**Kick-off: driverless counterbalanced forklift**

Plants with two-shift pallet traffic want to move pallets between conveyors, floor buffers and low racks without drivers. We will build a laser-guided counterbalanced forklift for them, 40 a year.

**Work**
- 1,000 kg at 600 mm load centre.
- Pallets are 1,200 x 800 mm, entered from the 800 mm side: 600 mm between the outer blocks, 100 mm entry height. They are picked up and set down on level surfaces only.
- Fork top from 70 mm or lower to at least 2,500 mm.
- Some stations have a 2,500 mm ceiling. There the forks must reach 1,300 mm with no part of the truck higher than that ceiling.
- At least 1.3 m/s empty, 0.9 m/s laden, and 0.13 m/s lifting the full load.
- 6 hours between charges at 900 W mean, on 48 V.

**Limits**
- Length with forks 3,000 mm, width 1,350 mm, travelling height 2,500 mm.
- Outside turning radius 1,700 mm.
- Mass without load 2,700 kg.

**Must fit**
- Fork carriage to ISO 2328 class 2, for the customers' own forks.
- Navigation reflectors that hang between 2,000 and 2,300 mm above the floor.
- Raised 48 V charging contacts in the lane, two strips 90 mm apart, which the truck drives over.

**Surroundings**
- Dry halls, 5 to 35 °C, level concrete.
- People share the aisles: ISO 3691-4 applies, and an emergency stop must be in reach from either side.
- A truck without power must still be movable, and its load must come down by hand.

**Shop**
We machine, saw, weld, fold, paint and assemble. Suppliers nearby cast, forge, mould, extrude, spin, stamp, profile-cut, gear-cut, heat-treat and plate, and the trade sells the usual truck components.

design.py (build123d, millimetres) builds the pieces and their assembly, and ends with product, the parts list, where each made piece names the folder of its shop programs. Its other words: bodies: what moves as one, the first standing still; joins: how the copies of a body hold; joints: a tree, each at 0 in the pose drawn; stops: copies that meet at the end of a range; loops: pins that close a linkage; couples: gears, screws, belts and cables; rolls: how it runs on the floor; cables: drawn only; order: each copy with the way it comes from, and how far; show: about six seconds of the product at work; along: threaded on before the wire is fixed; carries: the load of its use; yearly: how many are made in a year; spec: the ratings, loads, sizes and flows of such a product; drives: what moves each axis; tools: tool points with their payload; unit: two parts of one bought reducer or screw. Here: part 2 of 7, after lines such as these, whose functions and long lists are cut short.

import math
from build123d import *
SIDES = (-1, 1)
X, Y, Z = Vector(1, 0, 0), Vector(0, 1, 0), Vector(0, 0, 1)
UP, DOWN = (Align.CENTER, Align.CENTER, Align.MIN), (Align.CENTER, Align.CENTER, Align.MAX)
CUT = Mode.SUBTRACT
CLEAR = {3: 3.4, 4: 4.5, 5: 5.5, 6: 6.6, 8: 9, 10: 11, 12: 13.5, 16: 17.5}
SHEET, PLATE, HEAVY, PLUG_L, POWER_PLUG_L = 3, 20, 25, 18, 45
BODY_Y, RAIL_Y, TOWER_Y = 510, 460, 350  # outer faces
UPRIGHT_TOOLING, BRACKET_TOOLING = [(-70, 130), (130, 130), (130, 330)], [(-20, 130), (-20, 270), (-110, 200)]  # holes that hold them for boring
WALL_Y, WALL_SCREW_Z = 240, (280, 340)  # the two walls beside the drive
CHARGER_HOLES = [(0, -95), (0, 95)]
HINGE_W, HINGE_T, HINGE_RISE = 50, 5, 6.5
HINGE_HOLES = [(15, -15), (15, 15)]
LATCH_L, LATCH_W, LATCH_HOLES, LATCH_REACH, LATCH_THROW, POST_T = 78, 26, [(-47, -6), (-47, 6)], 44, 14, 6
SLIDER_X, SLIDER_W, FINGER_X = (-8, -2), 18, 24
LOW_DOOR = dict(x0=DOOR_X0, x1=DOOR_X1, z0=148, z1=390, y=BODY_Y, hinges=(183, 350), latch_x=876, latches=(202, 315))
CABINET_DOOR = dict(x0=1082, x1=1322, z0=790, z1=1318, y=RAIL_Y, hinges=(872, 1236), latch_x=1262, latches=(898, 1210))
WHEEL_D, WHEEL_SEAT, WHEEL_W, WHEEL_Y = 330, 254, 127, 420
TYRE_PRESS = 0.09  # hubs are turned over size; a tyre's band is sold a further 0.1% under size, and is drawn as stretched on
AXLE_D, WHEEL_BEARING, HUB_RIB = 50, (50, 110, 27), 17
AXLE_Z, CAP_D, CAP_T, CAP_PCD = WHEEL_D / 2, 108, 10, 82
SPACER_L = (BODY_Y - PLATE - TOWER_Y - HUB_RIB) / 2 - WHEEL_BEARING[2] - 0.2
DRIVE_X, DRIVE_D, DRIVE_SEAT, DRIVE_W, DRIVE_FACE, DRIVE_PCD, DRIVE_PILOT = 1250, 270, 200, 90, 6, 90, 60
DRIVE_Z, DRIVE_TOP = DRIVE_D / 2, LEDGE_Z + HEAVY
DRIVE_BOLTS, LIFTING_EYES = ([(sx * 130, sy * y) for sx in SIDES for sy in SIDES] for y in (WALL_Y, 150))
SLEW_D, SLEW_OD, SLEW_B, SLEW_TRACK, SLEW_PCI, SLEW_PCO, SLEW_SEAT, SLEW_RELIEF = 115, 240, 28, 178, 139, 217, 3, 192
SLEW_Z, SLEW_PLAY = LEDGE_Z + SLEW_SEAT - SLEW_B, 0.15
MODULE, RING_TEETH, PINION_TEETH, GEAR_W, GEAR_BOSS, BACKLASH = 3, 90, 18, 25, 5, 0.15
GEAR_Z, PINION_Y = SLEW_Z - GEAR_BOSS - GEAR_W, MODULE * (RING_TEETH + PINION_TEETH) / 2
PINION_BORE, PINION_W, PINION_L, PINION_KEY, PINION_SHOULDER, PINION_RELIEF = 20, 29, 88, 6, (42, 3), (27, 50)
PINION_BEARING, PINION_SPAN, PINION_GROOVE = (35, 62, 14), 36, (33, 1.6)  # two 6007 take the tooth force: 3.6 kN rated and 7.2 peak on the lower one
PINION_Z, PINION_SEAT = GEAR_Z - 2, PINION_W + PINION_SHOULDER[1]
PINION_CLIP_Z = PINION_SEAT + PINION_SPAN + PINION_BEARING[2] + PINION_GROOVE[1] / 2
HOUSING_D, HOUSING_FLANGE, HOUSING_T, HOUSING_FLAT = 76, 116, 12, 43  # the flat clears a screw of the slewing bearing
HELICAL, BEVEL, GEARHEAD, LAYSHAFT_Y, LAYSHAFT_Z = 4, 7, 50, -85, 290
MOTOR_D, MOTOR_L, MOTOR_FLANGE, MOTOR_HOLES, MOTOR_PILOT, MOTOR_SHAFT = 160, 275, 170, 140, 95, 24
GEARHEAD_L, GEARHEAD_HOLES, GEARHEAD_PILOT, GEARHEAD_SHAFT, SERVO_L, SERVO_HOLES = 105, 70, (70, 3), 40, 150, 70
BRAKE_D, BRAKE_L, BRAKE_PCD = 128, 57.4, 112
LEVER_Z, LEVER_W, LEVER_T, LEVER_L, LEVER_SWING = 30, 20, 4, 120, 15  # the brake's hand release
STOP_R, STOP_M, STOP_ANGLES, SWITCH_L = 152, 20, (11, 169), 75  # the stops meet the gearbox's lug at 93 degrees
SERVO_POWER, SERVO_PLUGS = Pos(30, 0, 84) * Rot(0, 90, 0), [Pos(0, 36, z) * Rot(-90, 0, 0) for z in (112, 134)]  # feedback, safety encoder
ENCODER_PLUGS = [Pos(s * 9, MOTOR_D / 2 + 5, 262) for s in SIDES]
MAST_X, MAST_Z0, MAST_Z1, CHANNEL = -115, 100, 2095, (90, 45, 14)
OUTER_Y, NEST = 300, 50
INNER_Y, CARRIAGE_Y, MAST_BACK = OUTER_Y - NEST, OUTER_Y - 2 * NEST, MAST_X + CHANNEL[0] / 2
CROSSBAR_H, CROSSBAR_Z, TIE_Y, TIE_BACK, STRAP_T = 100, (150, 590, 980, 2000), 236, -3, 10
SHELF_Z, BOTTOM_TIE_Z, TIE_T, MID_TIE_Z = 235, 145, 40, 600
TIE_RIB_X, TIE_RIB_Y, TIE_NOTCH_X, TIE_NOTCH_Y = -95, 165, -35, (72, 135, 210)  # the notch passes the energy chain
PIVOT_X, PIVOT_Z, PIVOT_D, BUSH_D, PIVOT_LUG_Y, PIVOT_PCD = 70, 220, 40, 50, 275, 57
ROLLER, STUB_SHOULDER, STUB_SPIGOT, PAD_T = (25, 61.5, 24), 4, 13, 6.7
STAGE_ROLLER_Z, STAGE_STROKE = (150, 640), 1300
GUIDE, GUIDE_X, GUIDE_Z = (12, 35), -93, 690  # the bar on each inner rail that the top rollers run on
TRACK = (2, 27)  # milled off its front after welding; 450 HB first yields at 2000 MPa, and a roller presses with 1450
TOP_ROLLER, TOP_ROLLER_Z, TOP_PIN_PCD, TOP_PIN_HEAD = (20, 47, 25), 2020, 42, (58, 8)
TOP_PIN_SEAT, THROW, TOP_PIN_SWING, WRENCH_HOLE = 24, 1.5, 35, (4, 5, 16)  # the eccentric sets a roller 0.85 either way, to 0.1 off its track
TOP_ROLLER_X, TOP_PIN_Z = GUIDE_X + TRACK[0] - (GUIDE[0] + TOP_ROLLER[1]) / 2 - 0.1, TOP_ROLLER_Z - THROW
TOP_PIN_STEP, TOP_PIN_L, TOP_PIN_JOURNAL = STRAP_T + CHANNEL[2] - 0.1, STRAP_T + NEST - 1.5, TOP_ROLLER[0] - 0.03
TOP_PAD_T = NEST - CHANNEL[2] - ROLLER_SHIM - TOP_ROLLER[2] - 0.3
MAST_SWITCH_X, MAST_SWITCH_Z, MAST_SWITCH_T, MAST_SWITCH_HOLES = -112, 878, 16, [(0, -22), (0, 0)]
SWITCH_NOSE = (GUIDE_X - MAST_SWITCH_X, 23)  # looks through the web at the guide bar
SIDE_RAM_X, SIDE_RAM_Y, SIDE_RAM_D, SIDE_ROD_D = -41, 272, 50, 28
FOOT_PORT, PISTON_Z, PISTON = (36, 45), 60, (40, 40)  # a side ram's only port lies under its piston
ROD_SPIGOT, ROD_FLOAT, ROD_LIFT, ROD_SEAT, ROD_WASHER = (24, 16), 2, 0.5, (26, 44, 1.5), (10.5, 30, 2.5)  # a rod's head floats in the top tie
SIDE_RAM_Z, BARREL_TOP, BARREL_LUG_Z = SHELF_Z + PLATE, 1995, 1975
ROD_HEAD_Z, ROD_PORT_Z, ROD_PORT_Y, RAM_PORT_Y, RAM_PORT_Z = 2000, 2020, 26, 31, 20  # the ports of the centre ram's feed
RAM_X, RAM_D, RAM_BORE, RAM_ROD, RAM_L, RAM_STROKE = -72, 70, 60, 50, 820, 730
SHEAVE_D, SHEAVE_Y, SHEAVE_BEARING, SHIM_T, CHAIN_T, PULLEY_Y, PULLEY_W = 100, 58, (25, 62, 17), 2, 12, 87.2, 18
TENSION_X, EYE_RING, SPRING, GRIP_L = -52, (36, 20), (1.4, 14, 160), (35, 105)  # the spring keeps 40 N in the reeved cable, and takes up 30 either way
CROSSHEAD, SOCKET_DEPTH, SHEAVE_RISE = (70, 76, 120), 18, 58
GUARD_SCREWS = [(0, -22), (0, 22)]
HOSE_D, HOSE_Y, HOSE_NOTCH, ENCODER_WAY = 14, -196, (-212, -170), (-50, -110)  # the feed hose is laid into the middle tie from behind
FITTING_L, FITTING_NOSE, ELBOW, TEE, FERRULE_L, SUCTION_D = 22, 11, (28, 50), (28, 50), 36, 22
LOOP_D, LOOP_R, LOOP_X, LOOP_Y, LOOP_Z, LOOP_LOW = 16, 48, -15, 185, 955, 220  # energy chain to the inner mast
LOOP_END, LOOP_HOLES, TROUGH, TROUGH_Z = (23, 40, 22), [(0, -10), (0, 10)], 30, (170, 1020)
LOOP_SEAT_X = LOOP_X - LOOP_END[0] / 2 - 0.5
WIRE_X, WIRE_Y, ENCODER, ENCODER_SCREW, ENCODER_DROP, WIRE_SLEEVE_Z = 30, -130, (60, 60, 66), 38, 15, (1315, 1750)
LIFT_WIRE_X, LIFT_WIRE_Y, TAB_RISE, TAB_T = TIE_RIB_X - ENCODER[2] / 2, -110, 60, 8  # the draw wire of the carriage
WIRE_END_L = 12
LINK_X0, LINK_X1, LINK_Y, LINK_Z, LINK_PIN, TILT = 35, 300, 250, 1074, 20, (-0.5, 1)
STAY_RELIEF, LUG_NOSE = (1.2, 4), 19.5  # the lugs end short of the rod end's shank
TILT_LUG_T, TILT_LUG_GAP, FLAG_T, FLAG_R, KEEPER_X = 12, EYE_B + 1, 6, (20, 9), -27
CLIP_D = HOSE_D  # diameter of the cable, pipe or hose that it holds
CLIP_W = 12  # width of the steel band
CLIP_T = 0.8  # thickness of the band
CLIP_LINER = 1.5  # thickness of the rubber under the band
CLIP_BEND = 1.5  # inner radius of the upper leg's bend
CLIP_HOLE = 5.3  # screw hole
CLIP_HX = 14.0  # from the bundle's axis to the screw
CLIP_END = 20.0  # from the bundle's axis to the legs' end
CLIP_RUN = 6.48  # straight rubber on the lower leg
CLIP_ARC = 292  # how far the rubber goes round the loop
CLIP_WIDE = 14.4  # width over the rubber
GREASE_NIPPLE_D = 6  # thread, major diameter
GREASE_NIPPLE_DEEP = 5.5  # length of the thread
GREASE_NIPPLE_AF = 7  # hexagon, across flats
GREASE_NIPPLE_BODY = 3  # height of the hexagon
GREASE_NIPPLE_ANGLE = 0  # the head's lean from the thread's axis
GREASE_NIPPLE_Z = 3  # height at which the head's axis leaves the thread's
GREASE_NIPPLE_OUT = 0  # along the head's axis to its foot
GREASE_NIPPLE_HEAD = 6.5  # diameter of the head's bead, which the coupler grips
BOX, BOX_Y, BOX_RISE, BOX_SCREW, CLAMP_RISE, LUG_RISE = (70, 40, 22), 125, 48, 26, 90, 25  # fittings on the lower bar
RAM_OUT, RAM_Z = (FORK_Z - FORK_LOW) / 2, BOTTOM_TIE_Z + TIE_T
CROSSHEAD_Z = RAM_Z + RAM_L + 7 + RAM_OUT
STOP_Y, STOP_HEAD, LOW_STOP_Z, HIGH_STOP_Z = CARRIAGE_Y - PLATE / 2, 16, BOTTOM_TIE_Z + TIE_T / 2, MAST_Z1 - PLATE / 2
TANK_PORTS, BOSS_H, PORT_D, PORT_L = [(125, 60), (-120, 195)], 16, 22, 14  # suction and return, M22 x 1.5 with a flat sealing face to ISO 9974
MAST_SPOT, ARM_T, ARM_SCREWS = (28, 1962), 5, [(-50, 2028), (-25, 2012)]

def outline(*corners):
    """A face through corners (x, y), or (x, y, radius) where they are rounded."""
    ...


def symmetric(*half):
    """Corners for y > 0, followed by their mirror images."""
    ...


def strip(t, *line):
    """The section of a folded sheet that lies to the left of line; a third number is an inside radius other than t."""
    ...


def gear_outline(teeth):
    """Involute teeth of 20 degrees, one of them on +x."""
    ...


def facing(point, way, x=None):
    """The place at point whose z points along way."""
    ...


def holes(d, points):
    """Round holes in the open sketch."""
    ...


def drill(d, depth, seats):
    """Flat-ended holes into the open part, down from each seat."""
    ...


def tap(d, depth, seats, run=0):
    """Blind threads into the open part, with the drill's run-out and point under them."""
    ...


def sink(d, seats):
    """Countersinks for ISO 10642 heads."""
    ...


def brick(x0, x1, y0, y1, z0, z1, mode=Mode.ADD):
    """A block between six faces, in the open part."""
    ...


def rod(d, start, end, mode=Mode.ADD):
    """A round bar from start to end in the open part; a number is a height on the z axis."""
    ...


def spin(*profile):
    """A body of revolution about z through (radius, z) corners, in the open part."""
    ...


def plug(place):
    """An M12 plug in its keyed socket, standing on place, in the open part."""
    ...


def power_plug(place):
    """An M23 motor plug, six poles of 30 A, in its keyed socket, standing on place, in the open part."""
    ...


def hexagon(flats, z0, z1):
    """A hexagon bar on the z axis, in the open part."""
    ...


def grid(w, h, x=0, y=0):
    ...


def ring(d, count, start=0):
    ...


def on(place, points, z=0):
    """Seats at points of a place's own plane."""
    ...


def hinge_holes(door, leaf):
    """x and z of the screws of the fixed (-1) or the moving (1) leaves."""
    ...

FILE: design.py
def door_leaf(door, notches=()):
    left, right = door["x0"] + 2, door["x1"] - 2
    with BuildPart() as leaf:
        with BuildSketch(Plane.XZ):
            add(outline((left, door["z0"], 2), (right, door["z0"], 2), (right, door["z1"], 2), (left, door["z1"], 2)))
            with Locations(*[(door["latch_x"], z) for z in door["latches"]]):
                RectangleRounded(LATCH_L + 0.6, LATCH_W + 0.6, 5, mode=CUT)
            for x in notches:
                with Locations((x, door["z1"])):
                    RectangleRounded(94, 82, 4, mode=CUT)
            holes(CLEAR[5], hinge_holes(door, 1))
            holes(3, [(door["latch_x"] + x, z + dz) for z in door["latches"] for x, dz in LATCH_HOLES])
        extrude(amount=SHEET / 2, both=True)
    return leaf.part


def make_low_door():
    return door_leaf(LOW_DOOR, notches=(502, 908))


def make_cabinet_door():
    return door_leaf(CABINET_DOOR)


def hinge_leaf(side):
    """The fixed leaf (-1) has the pin and both end knuckles."""
    half, middle = HINGE_W / 2, HINGE_W / 4
    along = lambda d, a, b, mode=Mode.ADD: rod(d, (0, a, HINGE_RISE), (0, b, HINGE_RISE), mode)
    with BuildPart() as leaf:
        extrude(outline((0, -half), (side * half, -half, 4), (side * half, half, 4), (0, half)), HINGE_T)
        if side < 0:
            along(12, -half, half)
            along(17, -middle - 0.2, middle + 0.2, CUT)
            along(5, -half, half)
        else:
            along(17, -half, -middle, CUT)
            along(17, middle, half, CUT)
            along(12, -middle, middle)
            along(5.1, -half, half, CUT)
        seats = on(Pos(), [(side * x, y) for x, y in HINGE_HOLES], HINGE_T)
        drill(CLEAR[5], HINGE_T, seats)
        sink(5, seats)
    return leaf.part


def make_hinge_fixed_leaf():
    return hinge_leaf(-1)


def make_hinge_door_leaf():
    return hinge_leaf(1)


def make_latch_case():
    """It comes through the door from behind; z = 0 is the door's face."""
    bolt = -SHEET - POST_T - 0.5
    with BuildPart() as case:
        with BuildSketch(Plane.XY.offset(-SHEET)):
            RectangleRounded(LATCH_L, LATCH_W, 5)
        extrude(amount=SHEET + 3)
        chamfer(case.edges().group_by(Axis.Z)[-1], 1)
        brick(-53, LATCH_L / 2 + 3, -11, 11, -SHEET - 2, -SHEET)
        brick(-28, 28, -11, 11, -20, -SHEET)
        brick(SLIDER_X[0] - LATCH_THROW, SLIDER_X[1], -SLIDER_W / 2 - 0.2, SLIDER_W / 2 + 0.2, bolt, 3, CUT)  # its ends stop the slider
        brick(SLIDER_X[1], FINGER_X, 1 - SLIDER_W / 2, SLIDER_W / 2 - 1, bolt, 3, CUT)  # a finger in here pushes the slider back, and pulls the door open
        brick(-25, 30, -5.2, 5.2, bolt - 6.4, bolt, CUT)
        drill(CLEAR[3], 2, on(Pos(), LATCH_HOLES, -SHEET))
    return case.part


def make_latch_bolt():
    top, tip = -SHEET - POST_T - 0.7, LATCH_REACH + 6
    with BuildPart() as bolt:
        extrude(Plane.XZ * outline((-10, top), (tip, top), (tip, top - 1), (tip - 7, top - 6), (-10, top - 6)), 5, both=True)
        brick(*SLIDER_X, -5, 5, top, 2.5)
        brick(*SLIDER_X, -SLIDER_W / 2, SLIDER_W / 2, top + 0.4, 2.5)
    return bolt.part


def make_charging_collector():
    with BuildPart() as collector:
        brick(-60, 60, -115, 115, -12, 0)
        brick(-60, 60, -75, 75, -75, -12)
        drill(CLEAR[10], 12, on(Pos(), CHARGER_HOLES))
    return collector.part


def make_collector_shoe():
    with BuildPart() as shoe:
        extrude(Plane.XZ * outline((-50, 0), (-35, -28, 10), (35, -28, 10), (50, 0)), 15, both=True)
    return shoe.part


# ---------------------------------------------------------------- load wheels


def tyre(d, seat, width):
    """A polyurethane tread on its steel band."""
    with BuildPart() as band:
        spin((seat / 2, -width / 2), (seat / 2 + 6, -width / 2), (d / 2, 10 - width / 2, 6),
            (d / 2, width / 2 - 10, 6), (seat / 2 + 6, width / 2), (seat / 2, width / 2))
    return band.part


def make_load_tyre():
    return tyre(WHEEL_D, WHEEL_SEAT, WHEEL_W)


def make_load_hub():
    rim, seat, edge, rib = (WHEEL_SEAT + TYRE_PRESS) / 2, WHEEL_BEARING[1] / 2 - 0.015, WHEEL_W / 2, HUB_RIB / 2  # seats N7
    face = rib + WHEEL_BEARING[2]
    with BuildPart() as hub:
        spin(*symmetric((48, rib), (seat, rib), (seat, face - 1), (seat + 1, face), (100, face), (112, edge), (rim - 1, edge), (rim, edge - 3)))
    return hub.part


def bearing_ring(size, outer):
    """One ring of a sealed bearing, from z = 0; the outer one includes balls and seals"""
    bore, outside, width = size
    split = bore + 0.4 * (outside - bore)
    with BuildPart() as race:
        rod(outside if outer else split, 0, width)
        rod(split + 0.1 if outer else bore, 0, width, CUT)
        chamfer(race.edges().filter_by(GeomType.CIRCLE).group_by(SortBy.RADIUS)[-1 if outer else 0], 0.8)
    return race.part


def make_axle():
    length = BODY_Y - TOWER_Y + PLATE
    with BuildPart() as axle:
        rod(AXLE_D - 0.02, -length, 0)
        chamfer(axle.edges().filter_by(GeomType.CIRCLE), 1)
        tap(12, 25, [Pos()])
    return axle.part


def make_axle_cap():
    with BuildPart() as cap:
        rod(CAP_D, 0, CAP_T)
        chamfer(cap.edges().group_by(Axis.Z)[-1], 1)
        for d, points in ((12, [(0, 0)]), (8, ring(CAP_PCD, 4))):
            drill(CLEAR[d], CAP_T, on(Pos(), points, CAP_T))
            sink(d, on(Pos(), points, CAP_T))
    return cap.part


def sleeve(outside, bore, length):
    with BuildPart() as tube:
        rod(outside, 0, length)
        rod(bore, 0, length, CUT)
        chamfer(tube.edges().filter_by(GeomType.CIRCLE), 0.5)
    return tube.part


def make_axle_spacer():
    return sleeve(64, AXLE_D + 0.2, SPACER_L)


def make_bearing_spacer():
    return sleeve(64, AXLE_D + 0.2, HUB_RIB)


# ---------------------------------------------------------------- drive and steering unit


def make_drive_plate():
    with BuildPart() as plate:
        with BuildSketch():
            RectangleRounded(340, 2 * WALL_Y + 60, 20)
            Circle(MOTOR_PILOT / 2, mode=CUT)
            holes(HOUSING_D, [(0, PINION_Y)])
            holes(CLEAR[16], DRIVE_BOLTS)
            holes(CLEAR[8], ring(SLEW_PCO, 12))
            holes(8, LIFTING_EYES)
            holes(10, grid(MOTOR_HOLES, MOTOR_HOLES))
            holes(6, grid(GEARHEAD_HOLES, GEARHEAD_HOLES, 0, PINION_Y))
            holes(STOP_M, [ring(2 * STOP_R, 1, a)[0] for a in STOP_ANGLES])
            holes(CLEAR[12], [(0, -STOP_R)])
        extrude(amount=HEAVY)
        rod(SLEW_OD + SLEW_PLAY, 0, SLEW_SEAT, CUT)  # centres the slewing bearing
        rod(SLEW_RELIEF, 0, SLEW_SEAT + 1.5, CUT)
    return plate.part


def make_slew_outer_ring():
    track, middle = SLEW_TRACK / 2 + 0.25, SLEW_B / 2
    with BuildPart() as race:
        spin((track, 0), (SLEW_OD / 2 - 1, 0), (SLEW_OD / 2, 1), (SLEW_OD / 2, SLEW_B - 1), (SLEW_OD / 2 - 1, SLEW_B),
            (track, SLEW_B), (track, middle + 8), (track + 8, middle), (track, middle - 8))
        drill(8, SLEW_B, on(Pos(), ring(SLEW_PCO, 12), SLEW_B))
    return race.part


def make_slew_inner_ring():
    """The row of crossed rollers is drawn as a ridge on this ring"""
    track, middle = SLEW_TRACK / 2 - 0.25, SLEW_B / 2
    with BuildPart() as race:
        spin((SLEW_D / 2, 0), (track, 0), (track, middle - 8), (track + 0.4, middle - 8), (track + 8.4, middle),
            (track + 0.4, middle + 8), (track, middle + 8), (track, SLEW_B), (SLEW_D / 2, SLEW_B))
        drill(CLEAR[8], SLEW_B, on(Pos(), ring(SLEW_PCI, 12), SLEW_B))
        drill(14, 9, on(Pos(), ring(SLEW_PCI, 12), SLEW_B))
    return race.part


def make_ring_gear():
    top, pilot = GEAR_W + GEAR_BOSS, SLEW_D / 2 - 0.015
    with BuildPart() as gear:
        extrude(gear_outline(RING_TEETH), GEAR_W)
        spin((0, GEAR_W), (82, GEAR_W), (82, top), (pilot, top), (pilot, top + 4), (pilot - 1, top + 5), (0, top + 5))
        rod(80.03, 0, top + 5, CUT)
        drill(CLEAR[8], top, on(Pos(), ring(SLEW_PCI, 12), top))
    return gear.part


def pinion_profile():
    """Its journal is k5, and the bore is relieved under the gearhead's shaft."""
    (relief, relief_l), (groove, groove_w) = PINION_RELIEF, PINION_GROOVE
    bore, shoulder, journal = PINION_BORE / 2, PINION_SHOULDER[0] / 2, PINION_BEARING[0] / 2 + 0.005
    under, over = PINION_CLIP_Z - groove_w / 2, PINION_CLIP_Z + groove_w / 2
    return [(shoulder, PINION_W), (shoulder, PINION_SEAT), (journal, PINION_SEAT), (journal, under), (groove / 2, under), (groove / 2, over), (journal, over),
        (journal, PINION_L - 1), (journal - 0.5, PINION_L), (bore + 0.5, PINION_L), (bore, PINION_L - 0.5), (bore, relief_l), (relief / 2, relief_l), (relief / 2, 0)]


def make_steering_pinion():
    """It runs in bearings of its own, so that the gearhead's shaft carries torque only."""
    with BuildPart() as pinion:
        extrude(gear_outline(PINION_TEETH), PINION_W)
        rod(PINION_RELIEF[0], 0, PINION_W, CUT)
        spin(*pinion_profile()[:-1], (PINION_RELIEF[0] / 2, PINION_W))
        brick(0, PINION_BORE / 2 + 2.8, -PINION_KEY / 2, PINION_KEY / 2, 0, PINION_L, CUT)  # DIN 6885 keyway
    return pinion.part


def make_pinion_housing():
    """Its spigot stands in the drive plate, whose top is z = 0, and its flange centres the gearhead. Seats M7."""
    spigot, flange, seat, pilot = HOUSING_D / 2 - 0.02, HOUSING_FLANGE / 2, PINION_BEARING[1] / 2 - 0.005, GEARHEAD_PILOT[0] / 2 + 0.015
    low, recess = PINION_Z + PINION_SEAT - DRIVE_TOP, HOUSING_T - GEARHEAD_PILOT[1] - 0.5
    rib = [(seat, low + PINION_SPAN), (seat - 3, low + PINION_SPAN), (seat - 3, low + PINION_BEARING[2]), (seat, low + PINION_BEARING[2])]
    with BuildPart() as housing:
        spin((spigot - 1, low), (spigot, low + 1), (spigot, 0), (flange, 0), (flange, HOUSING_T - 1), (flange - 1, HOUSING_T), (pilot + 0.5, HOUSING_T),
            (pilot, HOUSING_T - 0.5), (pilot, recess), (seat + 0.5, recess), (seat, recess - 0.5), *rib, (seat, low + 0.5), (seat + 0.5, low))
        brick(-flange, flange, -flange, -HOUSING_FLAT, 0, HOUSING_T, CUT)
        drill(CLEAR[6], HOUSING_T, on(Pos(), grid(GEARHEAD_HOLES, GEARHEAD_HOLES), HOUSING_T))
    return housing.part


def make_gearbox_case():
    """Swivelling case of the wheel gearbox: a helical stage on top, a bevel stage beside the wheel."""
    at = lambda y: (0, y, DRIVE_Z)
    with BuildPart() as case:
        with BuildSketch(Plane.XY.offset(280)):
            SlotCenterPoint((0, LAYSHAFT_Y / 2), (0, 0), 164)
        extrude(amount=48)
        fillet(case.edges().group_by(Axis.Z)[0], 6)
        rod(164, 328, GEAR_Z)
        rod(80, GEAR_Z, GEAR_Z + 8)
        extrude(Plane.XZ.offset(55) * outline((-70, DRIVE_Z), (70, DRIVE_Z), (45, 285), (-45, 285)), 85)
        rod(176, at(-55), at(-150))
        rod(110, at(-55), at(-10.2))
        rod(24, (0, -STOP_R, 328), (0, -STOP_R, GEAR_Z + GEAR_W))  # stop lug, seen by the home switch
        rod(140, (0, LAYSHAFT_Y, LAYSHAFT_Z - 0.2), (0, LAYSHAFT_Y, LAYSHAFT_Z + 24.2), CUT)
        rod(28.1, (0, LAYSHAFT_Y, DRIVE_Z), (0, LAYSHAFT_Y, LAYSHAFT_Z), CUT)
        rod(34.1, LAYSHAFT_Z - 0.2, GEAR_Z + 8, CUT)
        rod(150, at(-68), at(-118.2), CUT)
        rod(45.1, at(-140.2), at(0), CUT)
        tap(8, 14, on(Pos(), ring(SLEW_PCI, 12), GEAR_Z))
    return case.part


def make_gearbox_input():
    """Helical pinion with the keyed sleeve for the motor, drawn to its pitch circle"""
    with BuildPart() as shaft:
        rod(34, LAYSHAFT_Z, 390)
        rod(MOTOR_SHAFT, 350, 390, CUT)
        brick(0, 15.2, -4, 4, 350, 390, CUT)
    return shaft.part


def make_gearbox_layshaft():
    """Helical wheel and bevel pinion, drawn to their pitch surfaces"""
    with BuildPart() as shaft:
        spin((0, 185), (7, 185), (10, 205), (14, 212), (14, LAYSHAFT_Z), (67.8, LAYSHAFT_Z), (67.8, LAYSHAFT_Z + 24), (0, LAYSHAFT_Z + 24))
    return shaft.part


def make_gearbox_output():
    """Wheel shaft with its crown wheel and flange, along z."""
    with BuildPart() as shaft:
        spin((0, -140), (22.5, -140), (22.5, -118), (70, -118), (70, -95.3), (50, -92.3), (50, -100), (22.5, -100), (22.5, -10),
            (60, -10), (60, DRIVE_FACE), (DRIVE_PILOT / 2, DRIVE_FACE), (DRIVE_PILOT / 2, 16), (0, 16))
        drill(12, 16, on(Pos(), ring(DRIVE_PCD, 5), DRIVE_FACE))
    return shaft.part


def make_drive_hub():
    rim, edge, bore, web = (DRIVE_SEAT + TYRE_PRESS) / 2, DRIVE_W / 2, DRIVE_PILOT / 2 + 0.015, DRIVE_FACE + PLATE
    with BuildPart() as hub:
        spin((bore, DRIVE_FACE + 1), (bore + 1, DRIVE_FACE), (78, DRIVE_FACE), (86, -edge), (rim - 1, -edge), (rim, 3 - edge),
            (rim, edge - 3), (rim - 1, edge), (86, edge), (78, web), (bore, web))
        drill(CLEAR[12], PLATE, on(Pos(), ring(DRIVE_PCD, 5), web))
    return hub.part


def make_drive_tyre():
    return tyre(DRIVE_D, DRIVE_SEAT, DRIVE_W)


def make_traction_stator():
    with BuildPart() as stator:
        with BuildSketch():
            RectangleRounded(MOTOR_FLANGE, MOTOR_FLANGE, 12)
            holes(CLEAR[10], grid(MOTOR_HOLES, MOTOR_HOLES))
        extrude(amount=14)
        rod(MOTOR_PILOT - 0.02, -4, 0)
        rod(MOTOR_D - 10, 14, MOTOR_L)
        with Locations((0, 0, 45)), PolarLocations(MOTOR_D / 2 - 4, 24):
            Box(8, 4, 170, align=UP)
        brick(-45, 45, -105, -60, 220, 265)  # terminal box
        rod(92, 40, 220, CUT)
        rod(30.1, -4, MOTOR_L, CUT)
        tap(6, 14, on(Pos(), ring(BRAKE_PCD, 3, 90), MOTOR_L))
    return stator.part


def make_traction_rotor():
    low = 350 - DRIVE_TOP
    with BuildPart() as rotor:
        spin((0, low), (MOTOR_SHAFT / 2, low), (MOTOR_SHAFT / 2, -4), (15, -4), (15, 40.2), (45.5, 40.2), (45.5, 219.8),
            (15, 219.8), (15, MOTOR_L + 9), (10, MOTOR_L + 9), (10, MOTOR_L + 34), (0, MOTOR_L + 34))
        brick(0, 15, -4, 4, low + 3, low + 35)  # key 8 x 7
        brick(0, 12.5, -3, 3, MOTOR_L + 9, MOTOR_L + 29)  # key 6 x 6
    return rotor.part


def make_traction_encoder():
    with BuildPart() as encoder:
        brick(-18, 18, MOTOR_D / 2 - 5, MOTOR_D / 2 + 14, 228, 262)
        for place in ENCODER_PLUGS:
            plug(place)
    return encoder.part


def make_brake_body():
    with BuildPart() as body:
        rod(BRAKE_D, 0, BRAKE_L)
        chamfer(body.edges().group_by(Axis.Z)[-1], 1.5)
        rod(101, 8.9, 18.1, CUT)
        rod(35, 0, BRAKE_L, CUT)
        drill(6.4, BRAKE_L, on(Pos(), ring(BRAKE_PCD, 3, 90), BRAKE_L))
        for s in SIDES:
            near, far = s * (BRAKE_D / 2 - 6), s * (BRAKE_D / 2 + LEVER_T + 2)
            rod(8, (near, 0, LEVER_Z), (far, 0, LEVER_Z))
            for swing, edge in ((0, 1), (LEVER_SWING, -1)):  # the lever's stops
                _, y, z = (Pos(0, 0, LEVER_Z) * Rot(swing, 0, 0) * Pos(0, edge * (LEVER_W / 2 + 2.5), 20)).position
                rod(5, (near, y, z), (far, y, z))
    return body.part


def make_brake_lever():
    """Latches in both positions; pulled over, it holds the brake open so that a dead truck can be pushed. Its pivot is the x axis."""
    inside, top = BRAKE_D / 2 + 1, BRAKE_L - LEVER_Z + 10
    with BuildPart() as lever:
        extrude(Plane.XZ * strip(LEVER_T, (-inside, -10), (-inside, top), (inside, top), (inside, -10)), LEVER_W / 2, both=True)
        rod(8.1, (-BRAKE_D, 0, 0), (BRAKE_D, 0, 0), CUT)
        spin((0, top), (5, top), (5, LEVER_L - 36), (9, LEVER_L - 32), (11, LEVER_L, 5), (0, LEVER_L))
    return lever.part


def make_brake_disc():
    with BuildPart() as disc:
        spin((10, 9), (50, 9), (50, 18), (17, 18), (17, 29), (10, 29))
        brick(0, 12.8, -3, 3, 9, 29, CUT)
    return disc.part


def make_gearhead_case():
    with BuildPart() as case:
        with BuildSketch():
            RectangleRounded(86, 86, 8)
            holes(CLEAR[6], grid(GEARHEAD_HOLES, GEARHEAD_HOLES))
        extrude(amount=10)
        rod(80, 10, GEARHEAD_L)
        with BuildSketch(Plane.XY.offset(GEARHEAD_L)):  # flange for a 60 mm servo
            RectangleRounded(62, 62, 6)
        extrude(amount=-18)
        rod(GEARHEAD_PILOT[0] - 0.02, -GEARHEAD_PILOT[1], 0)
        rod(25.1, -GEARHEAD_PILOT[1], 20, CUT)
        rod(54, 19.8, 60.8, CUT)
        rod(26.1, 60, GEARHEAD_L, CUT)
        rod(50, GEARHEAD_L - 4, GEARHEAD_L, CUT)
        tap(5, 12, on(Pos(), ring(SERVO_HOLES, 4, 45), GEARHEAD_L))
    return case.part


def make_gearhead_output():
    low, shaft, key, shoulder = -GEARHEAD_SHAFT, PINION_BORE / 2 - 0.01, PINION_KEY / 2 - 0.015, -GEARHEAD_PILOT[1] - 1
    with BuildPart() as carrier:
        spin((0, low), (shaft - 1, low), (shaft, low + 1), (shaft, shoulder), (12.5, shoulder), (12.5, 20), (26, 20), (26, 50), (0, 50))
        brick(0, shaft + 2.5, -key, key, low + 3, low + 31)  # key 6 x 6 x 28
    return carrier.part


def make_gearhead_input():
    with BuildPart() as sun:
        spin((0, 50.2), (20, 50.2), (20, 60.6), (13, 60.6), (13, GEARHEAD_L - 8), (7, GEARHEAD_L - 8), (7, GEARHEAD_L - 31), (0, GEARHEAD_L - 31))
        brick(0, 9.3, -2.5, 2.5, GEARHEAD_L - 31, GEARHEAD_L - 8, CUT)
    return sun.part


def make_servo_stator():
    with BuildPart() as stator:
        with BuildSketch():
            RectangleRounded(60, 60, 6)
        extrude(amount=SERVO_L)
        drill(13, SERVO_L - 8, on(Pos(), ring(SERVO_HOLES + 4, 4, 45), SERVO_L))
        drill(19, SERVO_L - 8, on(Pos(), ring(SERVO_HOLES + 9, 4, 45), SERVO_L))
        drill(CLEAR[5], 8, on(Pos(), ring(SERVO_HOLES, 4, 45), 8))
        rod(49.98, -3, 0)
        brick(-12, 12, 30, 36, 100, 146)
        power_plug(SERVO_POWER)
        for place in SERVO_PLUGS:
            plug(place)
        rod(32, 20, 100, CUT)
        rod(14.1, -3, 115, CUT)
    return stator.part


def make_servo_rotor():
    with BuildPart() as rotor:
        spin((0, -30), (7, -30), (7, 20.2), (15.5, 20.2), (15.5, 99.8), (7, 99.8), (7, 114), (0, 114))
        brick(0, 9, -2.5, 2.5, -28, -10)
    return rotor.part


def make_home_switch():
    with BuildPart() as switch:
        rod(12, 0, SWITCH_L)
    return switch.part


# ---------------------------------------------------------------- mast


def channel():
    """A mast rail in the open part: the back of its web at y = 0, the flanges toward +y."""
    depth, flange, wall = CHANNEL
    with BuildSketch(Plane.XY.offset(MAST_Z0)) as section:
        Rectangle(depth, flange, align=(Align.CENTER, Align.MIN))
        with Locations((0, wall)):
            Rectangle(depth - 2 * wall, flange, align=(Align.CENTER, Align.MIN), mode=CUT)
    extrude(section.sketch, MAST_Z1 - MAST_Z0)


def web_seats(points):
    """Seats on the back of a left-hand rail, at x and z of the vehicle."""
    return [facing((x - MAST_X, 0, z), -Y) for x, z in points]


def make_outer_rail():
    """The left one, which carries the mast switch."""
    switch = lambda points: web_seats([(MAST_SWITCH_X + x, MAST_SWITCH_Z + z) for x, z in points])
    with BuildPart() as rail:
        channel()
        drill(TOP_PIN_SEAT, CHANNEL[2], web_seats([(TOP_ROLLER_X, TOP_PIN_Z)]))
        drill(10.5, CHANNEL[2], switch([SWITCH_NOSE]))
        drill(4, CHANNEL[2], switch(MAST_SWITCH_HOLES))
    return rail.part


def make_right_outer_rail():
    with BuildPart() as rail:
        channel()
        drill(TOP_PIN_SEAT, CHANNEL[2], web_seats([(TOP_ROLLER_X, TOP_PIN_Z)]))
        mirror(about=Plane.YZ, mode=Mode.REPLACE)
    return rail.part


def make_inner_rail():
    with BuildPart() as rail:
        channel()
        drill(PLATE, CHANNEL[2], web_seats([(MAST_X, z) for z in STAGE_ROLLER_Z]))
    return rail.part


def make_guide_bar():
    """Welded on by its edge at -y; its track faces -x."""
    (thick, wide), half = GUIDE, (MAST_Z1 - GUIDE_Z) / 2
    with BuildPart() as bar:
        Box(thick, wide, 2 * half)
        brick(-thick / 2, TRACK[0] - thick / 2, wide / 2 - TRACK[1], wide / 2, -half, half, CUT)
    return bar.part


def top_pin_profile(length):
    (head, height), seat = TOP_PIN_HEAD, TOP_PIN_SEAT / 2 - 0.015
    return [(0, -length), (seat, -length), (seat, 0), (head / 2, 0), (head / 2, height - 1), (head / 2 - 1, height), (0, height)]


def make_top_pin():
    """Carries a top roller in strap and web. A pin wrench turns it until its eccentric journal has set the roller, and three screws clamp it."""
    height, (hole, depth, apart) = TOP_PIN_HEAD[1], WRENCH_HOLE
    with BuildPart() as pin:
        spin(*top_pin_profile(TOP_PIN_STEP))
        rod(TOP_PIN_JOURNAL, (0, THROW, -TOP_PIN_L), (0, THROW, -TOP_PIN_STEP))
        chamfer(pin.edges().group_by(Axis.Z)[0], 1)
        with BuildSketch():
            with BuildLine():
                arc = CenterArc((0, 0), TOP_PIN_PCD / 2, 90 - TOP_PIN_SWING, 2 * TOP_PIN_SWING)
            with PolarLocations(0, 3):
                SlotArc(arc, CLEAR[6])
        extrude(amount=height, mode=CUT)
        drill(hole, depth, on(Pos(), ring(apart, 2), height))
    return pin.part


def make_top_pad():  # runs on the back of the inner rail
    return sleeve(30, TOP_ROLLER[0] + 0.1, TOP_PAD_T)


def make_mast_switch():
    with BuildPart() as switch:
        with BuildSketch():
            with Locations((0, -11)):
                RectangleRounded(32, 46, 2)
            holes(CLEAR[4], MAST_SWITCH_HOLES)
        extrude(amount=MAST_SWITCH_T)
    return switch.part


def make_switch_head():
    with BuildPart() as head:
        with BuildSketch():
            with Locations((0, SWITCH_NOSE[1])):
                RectangleRounded(50, 22, 5)
        extrude(amount=20)
        rod(10, (*SWITCH_NOSE, 0.5 - CHANNEL[2]), (*SWITCH_NOSE, 0))
    return head.part


def crossbar(d, points):
    with BuildPart() as bar:
        with BuildSketch(Plane.YZ):
            Rectangle(2 * OUTER_Y, CROSSBAR_H)
            holes(d, points)
        extrude(amount=PLATE)
    return bar.part


def make_crossbar():
    return crossbar(5, [(LOOP_Y, LOOP_Z + z - CROSSBAR_Z[2]) for _, z in LOOP_HOLES])


def make_sensor_crossbar():
    return crossbar(5, [point for s in SIDES for point in ((WIRE_Y + s * ENCODER_SCREW, -ENCODER_DROP), (s * BOX_SCREW, 0))])


def make_top_crossbar():
    return crossbar(CLEAR[10], [(s * SIDE_RAM_Y, BARREL_LUG_Z - CROSSBAR_Z[-1]) for s in SIDES])


def strap_outline(reach):
    """A strap ties a rail to a crossbar, round the side ram."""
    return outline(*symmetric((MAST_X - reach, CROSSBAR_H / 2, 10), (PLATE, CROSSBAR_H / 2)))


def make_mast_strap():
    with BuildPart() as strap:
        extrude(Plane.XZ * strap_outline(15), STRAP_T / 2, both=True)
    return strap.part


def make_top_strap():
    pin = (TOP_ROLLER_X, TOP_PIN_Z - CROSSBAR_Z[-1])
    with BuildPart() as strap:
        with BuildSketch(Plane.XZ):
            add(strap_outline(37))
            holes(TOP_PIN_SEAT, [pin])
            holes(6, [(x, z - CROSSBAR_Z[-1]) for x, z in ARM_SCREWS] + [(pin[0] + x, pin[1] + z) for x, z in ring(TOP_PIN_PCD, 3, 90)])
        extrude(amount=STRAP_T / 2, both=True)
    return strap.part


def make_pivot_bracket():
    front = MAST_X - 25
    with BuildPart() as bracket:
        with BuildSketch(Plane.XZ):
            add(outline((front, MAST_Z0, 10), (PLATE + 20, MAST_Z0), (PIVOT_X + 50, PIVOT_Z - 30, 40),
                (PIVOT_X + 50, PIVOT_Z + 45, 40), (0, 300), (front, 300, 10)))
            holes(BUSH_D, [(PIVOT_X, PIVOT_Z)])
            holes(CLEAR[6], BRACKET_TOOLING)
        extrude(amount=HEAVY / 2, both=True)
    return bracket.part


def make_pivot_bush():
    """Pressed in 0.09 tight, which closes its bore to a running fit."""
    bore, seat, flange = PIVOT_D / 2 + 0.06, BUSH_D / 2 + 0.045, TOWER_Y - PLATE - OUTER_Y - HEAVY - 0.6
    with BuildPart() as bush:
        spin((bore, 0.5 - HEAVY), (bore + 0.5, -HEAVY), (seat - 0.5, -HEAVY), (seat, 1.5 - HEAVY), (seat, 0),
            (31, 0), (31, flange), (bore + 0.5, flange), (bore, flange - 0.5))
    return bush.part


def pivot_pin_profile():
    r, length = PIVOT_D / 2 - 0.015, TOWER_Y - PIVOT_LUG_Y
    return [(0, -length), (r - 1, -length), (r, 3 - length), (r, 0), (36, 0), (36, 7), (35, 8), (0, 8)]


def make_pivot_pin():
    """Drilled from its grease nipple to the middle of the bush."""
    middle = PIVOT_LUG_Y - OUTER_Y - HEAVY / 2
    with BuildPart() as pin:
        spin(*pivot_pin_profile())
        drill(CLEAR[6], 8, on(Pos(), ring(PIVOT_PCD, 3), 8))
        tap(6, 8, [Pos(0, 0, 8)], run=13 - middle)
        rod(3, (0, 0, middle), (PIVOT_D, 0, middle), CUT)
    return pin.part


def make_grease_nipple():
    lean = math.radians(GREASE_NIPPLE_ANGLE)
    along = (math.sin(lean), 0, math.cos(lean))
    with BuildPart() as nipple:
        Cylinder(GREASE_NIPPLE_D / 2, GREASE_NIPPLE_DEEP, align=(Align.CENTER, Align.CENTER, Align.MAX))
        chamfer(nipple.edges().group_by(Axis.Z)[0], 0.6)
        with BuildSketch():
            RegularPolygon(GREASE_NIPPLE_AF / 2, 6, major_radius=False, rotation=30)  # a flat faces +x
        extrude(amount=GREASE_NIPPLE_BODY)
        with BuildSketch(Plane(origin=(0, 0, GREASE_NIPPLE_Z), x_dir=(along[2], 0, -along[0]), z_dir=(0, -1, 0))):  # half the head
            f = GREASE_NIPPLE_OUT
            Polygon((0, 0), (3, 0), (3, f), (2.45, f + 1.4), (2.45, f + 2.8), (GREASE_NIPPLE_HEAD / 2, f + 3.8),
                (GREASE_NIPPLE_HEAD / 2, f + 4.9), (1.6, f + 7.5), (0, f + 7.5), align=None)
        revolve(axis=Axis((0, 0, GREASE_NIPPLE_Z), along))
        with Locations(Plane(origin=(0, 0, GREASE_NIPPLE_Z), x_dir=(along[2], 0, -along[0]), z_dir=along).offset(GREASE_NIPPLE_OUT + 7.5)):
            Cylinder(1, 1, mode=Mode.SUBTRACT)
            with Locations((0, 0, -0.9)):
                Sphere(0.9)  # the ball that closes it
        with Locations((0, 0, -GREASE_NIPPLE_DEEP)):
            Cylinder(1.25, GREASE_NIPPLE_DEEP + GREASE_NIPPLE_Z, align=(Align.CENTER, Align.CENTER, Align.MIN), mode=Mode.SUBTRACT)
    return nipple.part


def make_ram_shelf():
    edge, flange = TIE_Y + 4 - SIDE_RAM_Y, OUTER_Y - CHANNEL[1] - SIDE_RAM_Y
    with BuildPart() as shelf:
        with BuildSketch():
            add(outline((MAST_BACK + 3, edge), (0, edge), (0, OUTER_Y - SIDE_RAM_Y),
                (MAST_BACK, OUTER_Y - SIDE_RAM_Y), (MAST_BACK, flange), (MAST_BACK + 3, flange)))
            holes(CLEAR[12], [(SIDE_RAM_X, 0)])
        extrude(amount=PLATE / 2, both=True)
    return shelf.part

def make_tilt_lug():
    """Two of them hold a stay's eye in double shear."""
    top, low = CROSSBAR_Z[2] + CROSSBAR_H / 2, CROSSBAR_Z[2] - CROSSBAR_H / 2 + 10
    with BuildPart() as lug:
        with BuildSketch(Plane.XZ):
            add(outline((PLATE, low), (PLATE + 15, low), (LINK_X0 + LUG_NOSE, top), (LINK_X0 + LUG_NOSE, LINK_Z + 26, 18), (0, LINK_Z + 26, 18), (0, top), (PLATE, top)))
            holes(LINK_PIN, [(LINK_X0, LINK_Z)])
            holes(6, [(LINK_X0 + KEEPER_X, LINK_Z)])
        extrude(amount=TILT_LUG_T / 2, both=True)
    return lug.part


def tie_outline(*notch):
    """A tie of the inner mast, ribbed in front and widened round the centre ram; notch: the corners of its way for the energy chain."""
    rib = symmetric((MAST_BACK, TIE_Y), (MAST_BACK, TIE_RIB_Y, 4), (TIE_RIB_X, TIE_RIB_Y - 8, 6))
    with BuildSketch() as face:
        add(outline(*rib, (TIE_BACK, -TIE_Y, 10), (TIE_BACK, TIE_NOTCH_Y[0]), *notch, (TIE_NOTCH_X, TIE_NOTCH_Y[2], 4), (TIE_BACK, TIE_NOTCH_Y[2]), (TIE_BACK, TIE_Y, 10)))
        with Locations((RAM_X, 0)):
            Circle(RAM_D / 2 + 15)
    return face.sketch


def make_bottom_tie():
    with BuildPart() as tie:
        with BuildSketch():
            add(tie_outline((TIE_NOTCH_X, TIE_NOTCH_Y[0], 6)))
            holes(CLEAR[16], [(RAM_X, 0)])
        extrude(amount=TIE_T)
        tap(10, 18, [facing((MAST_BACK, s * STOP_Y, TIE_T / 2), -X) for s in SIDES])
        tap(5, 14, [facing((TIE_RIB_X, LIFT_WIRE_Y + s * ENCODER_SCREW, TIE_T / 2), -X) for s in SIDES])
    return tie.part


def make_middle_tie():
    start, step, _ = TIE_NOTCH_Y
    with BuildPart() as tie:
        with BuildSketch():
            add(tie_outline((LOOP_SEAT_X, start, 5), (LOOP_SEAT_X, step), (TIE_NOTCH_X, step + 10)))
            holes(RAM_D + 1.5, [(RAM_X, 0)])
            holes(CLEAR[12], [(RAM_X + SHEAVE_D / 2, s * SHEAVE_Y) for s in SIDES])
            holes(20, [ENCODER_WAY])
            add(outline((0, HOSE_NOTCH[0]), (0, HOSE_NOTCH[1]), (TIE_NOTCH_X, HOSE_NOTCH[1], 5), (TIE_NOTCH_X, HOSE_NOTCH[0], 5)), mode=CUT)
        extrude(amount=TIE_T)
        tap(5, 14, [facing((TIE_NOTCH_X, HOSE_Y + CLIP_HX, TIE_T / 2), X)])
        tap(6, 16, [Pos(TENSION_X, PULLEY_Y, TIE_T)])
        tap(5, 14, on(facing((LOOP_SEAT_X, LOOP_Y - 2 * LOOP_R, TIE_T / 2), X, Y), LOOP_HOLES))
    return tie.part


def make_trough():
    """The fixed leg of the energy chain lies in this angle; its corner is on the z axis."""
    with BuildPart() as trough:
        extrude(Pos(0, 0, TROUGH_Z[0]) * outline((0, 0), (TROUGH, 0), (TROUGH, SHEET), (SHEET, SHEET), (SHEET, TROUGH), (0, TROUGH)), TROUGH_Z[1] - TROUGH_Z[0])
        drill(CLEAR[5], SHEET, [facing((SHEET, TROUGH / 2, LOOP_Z + z), X) for _, z in LOOP_HOLES])
    return trough.part


def make_loop_end():
    with BuildPart() as end:
        Box(*LOOP_END, align=UP)
        brick(-9, 9, -LOOP_END[1], LOOP_END[1], 4, LOOP_END[2], CUT)
        drill(CLEAR[5], 4, on(Pos(), LOOP_HOLES, 4))
        sink(5, on(Pos(), LOOP_HOLES, 4))
    return end.part


def make_top_tie():
    with BuildPart() as tie:
        with BuildSketch():
            add(outline(*symmetric((MAST_BACK, INNER_Y), (MAST_BACK + 3, INNER_Y), (MAST_BACK + 3, OUTER_Y, 5), (PLATE, OUTER_Y, 15))))
            holes(RAM_D + 6, [(RAM_X, 0)])  # the centre ram is lowered through here
            with Locations((PLATE, WIRE_Y)):
                RectangleRounded(36, 30, 6)  # takes the draw wire
            with Locations(*symmetric((SIDE_RAM_X, SIDE_RAM_Y))):
                RectangleRounded(*[size + 2 * ROD_FLOAT for size in ROD_SPIGOT], 3, mode=CUT)
        extrude(amount=-PLATE)
        tap(10, 18, [facing((MAST_BACK, s * STOP_Y, -PLATE / 2), -X) for s in SIDES])
        tap(3, 6, [facing((WIRE_X, WIRE_Y, -PLATE), -Z)])
    return tie.part


def make_roller_stub():
    seat, end, spigot = ROLLER[0] / 2 - 0.005, STUB_SHOULDER + ROLLER[2] - 0.2, PLATE / 2 - 0.05
    with BuildPart() as stub:
        spin((0, -STUB_SPIGOT), (spigot - 0.5, -STUB_SPIGOT), (spigot, 0.5 - STUB_SPIGOT), (spigot, 0), (17, 0),
            (17, STUB_SHOULDER), (seat, STUB_SHOULDER), (seat, end - 0.5), (seat - 0.5, end), (0, end))
        tap(6, 13, [Pos(0, 0, end)])
    return stub.part


def make_thrust_pad():  # keeps a roller on its stub and runs on the rail's web
    with BuildPart() as pad:
        spin((CLEAR[6] / 2, 0), (17, 0), (17, PAD_T - 1), (16, PAD_T), (7.72, PAD_T), (CLEAR[6] / 2, PAD_T - 4.42))
    return pad.part


def foot_port():
    return facing((FOOT_PORT[0], 0, FOOT_PORT[1]), X)


def make_side_barrel():
    """Oil stands on both sides of the guide piston, so the rod's section does the lifting."""
    length, lug = BARREL_TOP - SIDE_RAM_Z, BARREL_LUG_Z - SIDE_RAM_Z
    with BuildPart() as barrel:
        rod(SIDE_RAM_D, 0, length)
        brick(0, -SIDE_RAM_X, -14, 14, lug - 18, lug + 18)
        rod(32, (0, 0, FOOT_PORT[1]), (FOOT_PORT[0], 0, FOOT_PORT[1]))
        drill(12, FOOT_PORT[0], [foot_port()])
        drill(PORT_D, PORT_L + 2, [foot_port()])
        rod(28, FOOT_PORT[1] - 8, PISTON_Z, CUT)
        rod(PISTON[0], PISTON_Z, PISTON_Z + PISTON[1] + STAGE_STROKE, CUT)
        rod(SIDE_ROD_D + 0.1, PISTON_Z, length, CUT)
        tap(12, 22, [facing((0, 0, 0), -Z)])
        tap(10, 18, [facing((-SIDE_RAM_X, 0, lug), X)])
    return barrel.part


def rod_port():
    return facing((0, ROD_PORT_Y, ROD_PORT_Z - SIDE_RAM_Z), Y, X)


def make_side_rod():
    """Oil rises through it to the port in its head. The top tie rests on its shoulder, and the flats of its loose spigot keep the port from turning away."""
    shoulder, top, port = MAST_Z1 - PLATE - ROD_SEAT[2] - SIDE_RAM_Z, MAST_Z1 + ROD_LIFT - SIDE_RAM_Z, ROD_PORT_Z - SIDE_RAM_Z
    (spigot, flats), crown = ROD_SPIGOT, PISTON_Z + PISTON[1]
    with BuildPart() as piston:
        rod(PISTON[0] - 0.1, PISTON_Z, crown)
        rod(SIDE_ROD_D, crown, shoulder)
        rod(48, ROD_HEAD_Z - SIDE_RAM_Z, shoulder)
        rod(spigot, shoulder, top)
        for s in SIDES:
            brick(-spigot, spigot, s * flats / 2, s * spigot, shoulder + ROD_SEAT[2] - 0.2, top, CUT)
        rod(32, (0, 0, port), (0, ROD_PORT_Y, port))
        rod(14, PISTON_Z, port + 8, CUT)
        rod(10, (-SIDE_ROD_D, 0, crown + 6), (SIDE_ROD_D, 0, crown + 6), CUT)
        drill(12, ROD_PORT_Y, [rod_port()])
        drill(PORT_D, PORT_L + 2, [rod_port()])
        tap(10, 20, [Pos(0, 0, top)])
    return piston.part


def washer(bore, outside, thickness):
    with BuildPart() as disc:
        rod(outside, 0, thickness)
        rod(bore, 0, thickness, CUT)
    return disc.part


def swivel_nut():
    """On a hose fitting's nose, which ends at z = 0, in the open part."""
    hexagon(27, -FITTING_NOSE, 8)
    rod(PORT_D, -FITTING_NOSE, 0, CUT)


def hose_end(d):
    """The straight end of a hose this thick."""
    with BuildPart() as end:
        swivel_nut()
        rod(d + 7, 8, FERRULE_L)
        rod(d, 0, FERRULE_L, CUT)
    return end.part


def make_hose_elbow():
    """The swept end of a hose, with its ferrule toward +x."""
    rise, reach = ELBOW
    bend = rise - 8
    with BuildPart() as elbow:
        swivel_nut()
        rod(21, (bend, 0, rise), (reach, 0, rise))
        rod(10, 0, 8, CUT)
        rod(HOSE_D, (bend, 0, rise), (reach, 0, rise), CUT)
        with BuildSketch(Plane.XY.offset(8)):
            Circle(7.5)
            Circle(5, mode=CUT)
        revolve(axis=Axis((bend, 0, 8), Y), revolution_arc=90)
    return elbow.part


def make_hose_tee():
    """Its branch points to +x."""
    branch, length = TEE
    with BuildPart() as tee:
        swivel_nut()
        rod(PORT_D + 2, 8, length - FITTING_NOSE - 1)
        for d, mode in ((PORT_D, Mode.ADD), (12, CUT)):
            rod(d, 0, length, mode)
            rod(d - 2, (0, 0, branch), (branch, 0, branch), mode)
    return tee.part


def make_clip_band():
    r, b = CLIP_D / 2 + CLIP_LINER + CLIP_T / 2, CLIP_BEND + CLIP_T / 2  # to the middle of the band: the loop, the upper leg's bend
    zl, zu = r + CLIP_T / 2, 1.5 * CLIP_T + 0.2
    fall = math.asin((zl - zu - b) / (r + b))
    xb = (r + b) * math.cos(fall)
    deg = math.degrees(fall)
    with BuildPart() as band:
        with BuildLine(Plane.XZ) as path:
            Line((CLIP_END, CLIP_T / 2), (0, CLIP_T / 2))
            CenterArc((0, zl), r, -90, -270 - deg)
            CenterArc((xb, zu + b), b, 180 - deg, 90 + deg)
            Line((xb, zu), (CLIP_END, zu))
        with BuildSketch(Plane(origin=(CLIP_END, 0, CLIP_T / 2), x_dir=(0, 1, 0), z_dir=(-1, 0, 0))):
            Rectangle(CLIP_W, CLIP_T)
        sweep(path=path.line)
        with Locations((CLIP_HX, 0)):
            Cylinder(CLIP_HOLE / 2, 10, mode=Mode.SUBTRACT)
        fillet(band.edges().filter_by(Axis.Z).group_by(Axis.X)[-1], 0.4 * CLIP_W)  # the legs' rounded ends
    return band.part


def make_clip_liner():
    r = CLIP_D / 2 + CLIP_LINER  # the band's inside
    zl = r + CLIP_T
    with BuildPart() as liner:
        with BuildSketch(Plane.YZ) as channel:  # a channel that grips the band's edges
            with Locations((0, (CLIP_T + CLIP_LINER - 0.8) / 2)):
                Rectangle(CLIP_WIDE, CLIP_T + CLIP_LINER + 0.8)
            with Locations((0, CLIP_T / 2)):
                Rectangle(CLIP_W + 0.1, CLIP_T + 0.1, mode=Mode.SUBTRACT)
            with Locations((0, -0.5)):
                Rectangle(CLIP_W - 4, 1.2, mode=Mode.SUBTRACT)
        extrude(amount=CLIP_RUN)
        revolve(channel.sketch, axis=Axis((0, 0, zl), (0, 1, 0)), revolution_arc=CLIP_ARC)
        split(bisect_by=Plane.XY)  # the screw presses the lips flat on the face below
    return liner.part


def ram_port():
    return facing((0, -RAM_PORT_Y, RAM_PORT_Z), -Y, X)


def make_centre_barrel():
    with BuildPart() as barrel:
        rod(RAM_D, 0, RAM_L)
        rod(RAM_BORE, 40, 55 + RAM_STROKE, CUT)
        rod(RAM_ROD + 0.1, 40, RAM_L, CUT)
        tap(16, 26, [facing((0, 0, 0), -Z)])
        drill(32, RAM_D / 2 - RAM_PORT_Y, [ram_port() * Pos(0, 0, RAM_D / 2 - RAM_PORT_Y)])  # spot face
        drill(PORT_D, PORT_L + 6, [ram_port()])
        rod(10, (0, PORT_L + 2 - RAM_PORT_Y, RAM_PORT_Z), (0, PORT_L + 2 - RAM_PORT_Y, 41), CUT)
    return barrel.part


def make_centre_ram():
    with BuildPart() as ram:
        rod(RAM_BORE - 0.1, 40, 55)
        rod(RAM_ROD, 55, CROSSHEAD_Z + SOCKET_DEPTH - RAM_OUT - RAM_Z)
        chamfer(ram.edges().group_by(Axis.Z)[-1], 1)
    return ram.part


def make_crosshead():
    length, width, height = CROSSHEAD
    with BuildPart() as head:
        Box(*CROSSHEAD, align=UP)
        rod(RAM_ROD + 0.05, 0, SOCKET_DEPTH, CUT)
        drill(SHEAVE_BEARING[0], width, [facing((0, width / 2, SHEAVE_RISE), Y)])
        drill(8, 12, [facing((-length / 2, 0, SOCKET_DEPTH / 2), -X)])
        tap(6, 12, on(Pos(), GUARD_SCREWS, height))
    return head.part


def clip_places():
    """y of the middle of both circlips on the sheave pin."""
    return -SHEAVE_Y - SHEAVE_BEARING[2] - SHIM_T / 2 - 0.65, PULLEY_Y + PULLEY_W / 2 + 0.85


def make_sheave_pin():
    low, high = clip_places()
    with BuildPart() as pin:
        rod(SHEAVE_BEARING[0] - 0.01, low - 5, high + 5)
        chamfer(pin.edges().filter_by(GeomType.CIRCLE), 1)
        for z in (low, high):  # DIN 471 grooves
            rod(26, z - 0.65, z + 0.65, CUT)
            rod(23.9, z - 0.65, z + 0.65)
    return pin.part


def circlip(groove, outside, thickness):
    with BuildPart() as clip:
        with BuildSketch():
            Circle(outside / 2)
            Circle(groove / 2, mode=CUT)
            Rectangle(outside, 3, align=(Align.MIN, Align.CENTER), mode=CUT)
        extrude(amount=thickness / 2, both=True)
    return clip.part


def make_circlip():
    return circlip(23.9, 31, 1.2)


def make_pinion_circlip():
    return circlip(PINION_GROOVE[0], 41, 1.5)


def shim(thickness, bore=25, outside=35):
    with BuildPart() as disc:
        rod(outside, -thickness / 2, thickness / 2)
        rod(bore + 0.1, -thickness / 2, thickness / 2, CUT)
    return disc.part


def make_sheave():
    seat, edge, tread = SHEAVE_BEARING[1] / 2 - 0.012, SHEAVE_BEARING[2] + SHIM_T / 2, (SHEAVE_D - CHAIN_T) / 2  # seats N7
    with BuildPart() as sheave:
        spin(*symmetric((27, SHIM_T / 2), (seat, SHIM_T / 2), (seat, edge - 0.5), (seat + 0.5, edge),
            (tread + 9, edge), (tread + 10, edge - 1), (tread + 10, 10), (tread, 10)))
    return sheave.part


def make_cable_pulley():
    bore, edge, tread = SHEAVE_BEARING[0] / 2 + 0.05, PULLEY_W / 2, SHEAVE_D / 2 - 4
    with BuildPart() as pulley:
        spin(*symmetric((bore, edge - 0.5), (bore + 0.5, edge), (tread + 10, edge), (tread + 11, edge - 1), (tread + 11, 5), (tread, 5)))
    return pulley.part


def make_sheave_guard():
    """Keeps chains and cable in their grooves."""
    with BuildPart() as guard:
        extrude(Plane.XZ.offset(-100) * strip(SHEET, (65, -32), (65, SHEET), (-65, SHEET), (-65, -32)), 180)
        drill(CLEAR[6], SHEET, on(Pos(), GUARD_SCREWS, SHEET))
    return guard.part


def make_chain_anchor():
    with BuildPart() as anchor:
        rod(12, -66, 18)
        brick(-9, 9, -10, 10, 18, 52)
        brick(-9, 9, -6.2, 6.2, 30, 52, CUT)
        rod(5, (0, -11.5, 42), (0, 11.5, 42))
    return anchor.part


def make_wire_encoder():
    """Draw-wire encoder on its foot, which lies on z = 0."""
    with BuildPart() as encoder:
        Box(*ENCODER, align=UP)
        fillet(encoder.edges().filter_by(Axis.Y), 5)
        Box(24, 2 * ENCODER_SCREW + 14, 4, align=UP)
        drill(CLEAR[5], 4, on(Pos(), [(0, s * ENCODER_SCREW) for s in SIDES], 4))
    return encoder.part


def make_wire_end():
    with BuildPart() as end:
        rod(6, 0, WIRE_END_L)
        rod(3, -5, 0)
    return end.part


def make_wire_sleeve():
    """Joins two lengths of a draw wire's extension."""
    with BuildPart() as joint:
        spin(*symmetric((0.5, 7), (3, 7), (5, 4)))
    return joint.part


def make_eye_bolt():
    outside, inside = EYE_RING
    with BuildPart() as bolt:
        spin((0, -13), (2.4, -13), (3, -12.4), (3, 0), (10, 0), (10, 2.7), (2.2, 6), (0, 6))
        with Locations(Pos(0, 0, outside / 2) * Rot(90, 0, 0)):
            Torus((outside + inside) / 4, (outside - inside) / 4 - 0.05)
    return bolt.part


def make_cable_spring():
    """As stretched, from the inside of one hook to the inside of the other; its coils are drawn as a tube"""
    wire, outside, length = SPRING
    mean, inside = (outside - wire) / 2, outside / 2 - wire
    with BuildPart() as spring:
        rod(outside, 2 * mean, length - 2 * mean)
        rod(2 * inside, 2 * mean, length - 2 * mean, CUT)
        for end in (Plane.YZ, Plane((0, 0, length), -Y, X)):
            with BuildLine(end) as hook:
                leg = Line((mean, 2 * mean), (mean, inside))
                JernArc(leg @ 1, leg % 1, mean, -215)
            with BuildSketch(Plane(hook.line @ 0, z_dir=hook.line % 0)):
                Circle(wire / 2 - 0.02)
            sweep(path=hook.line)
    return spring.part
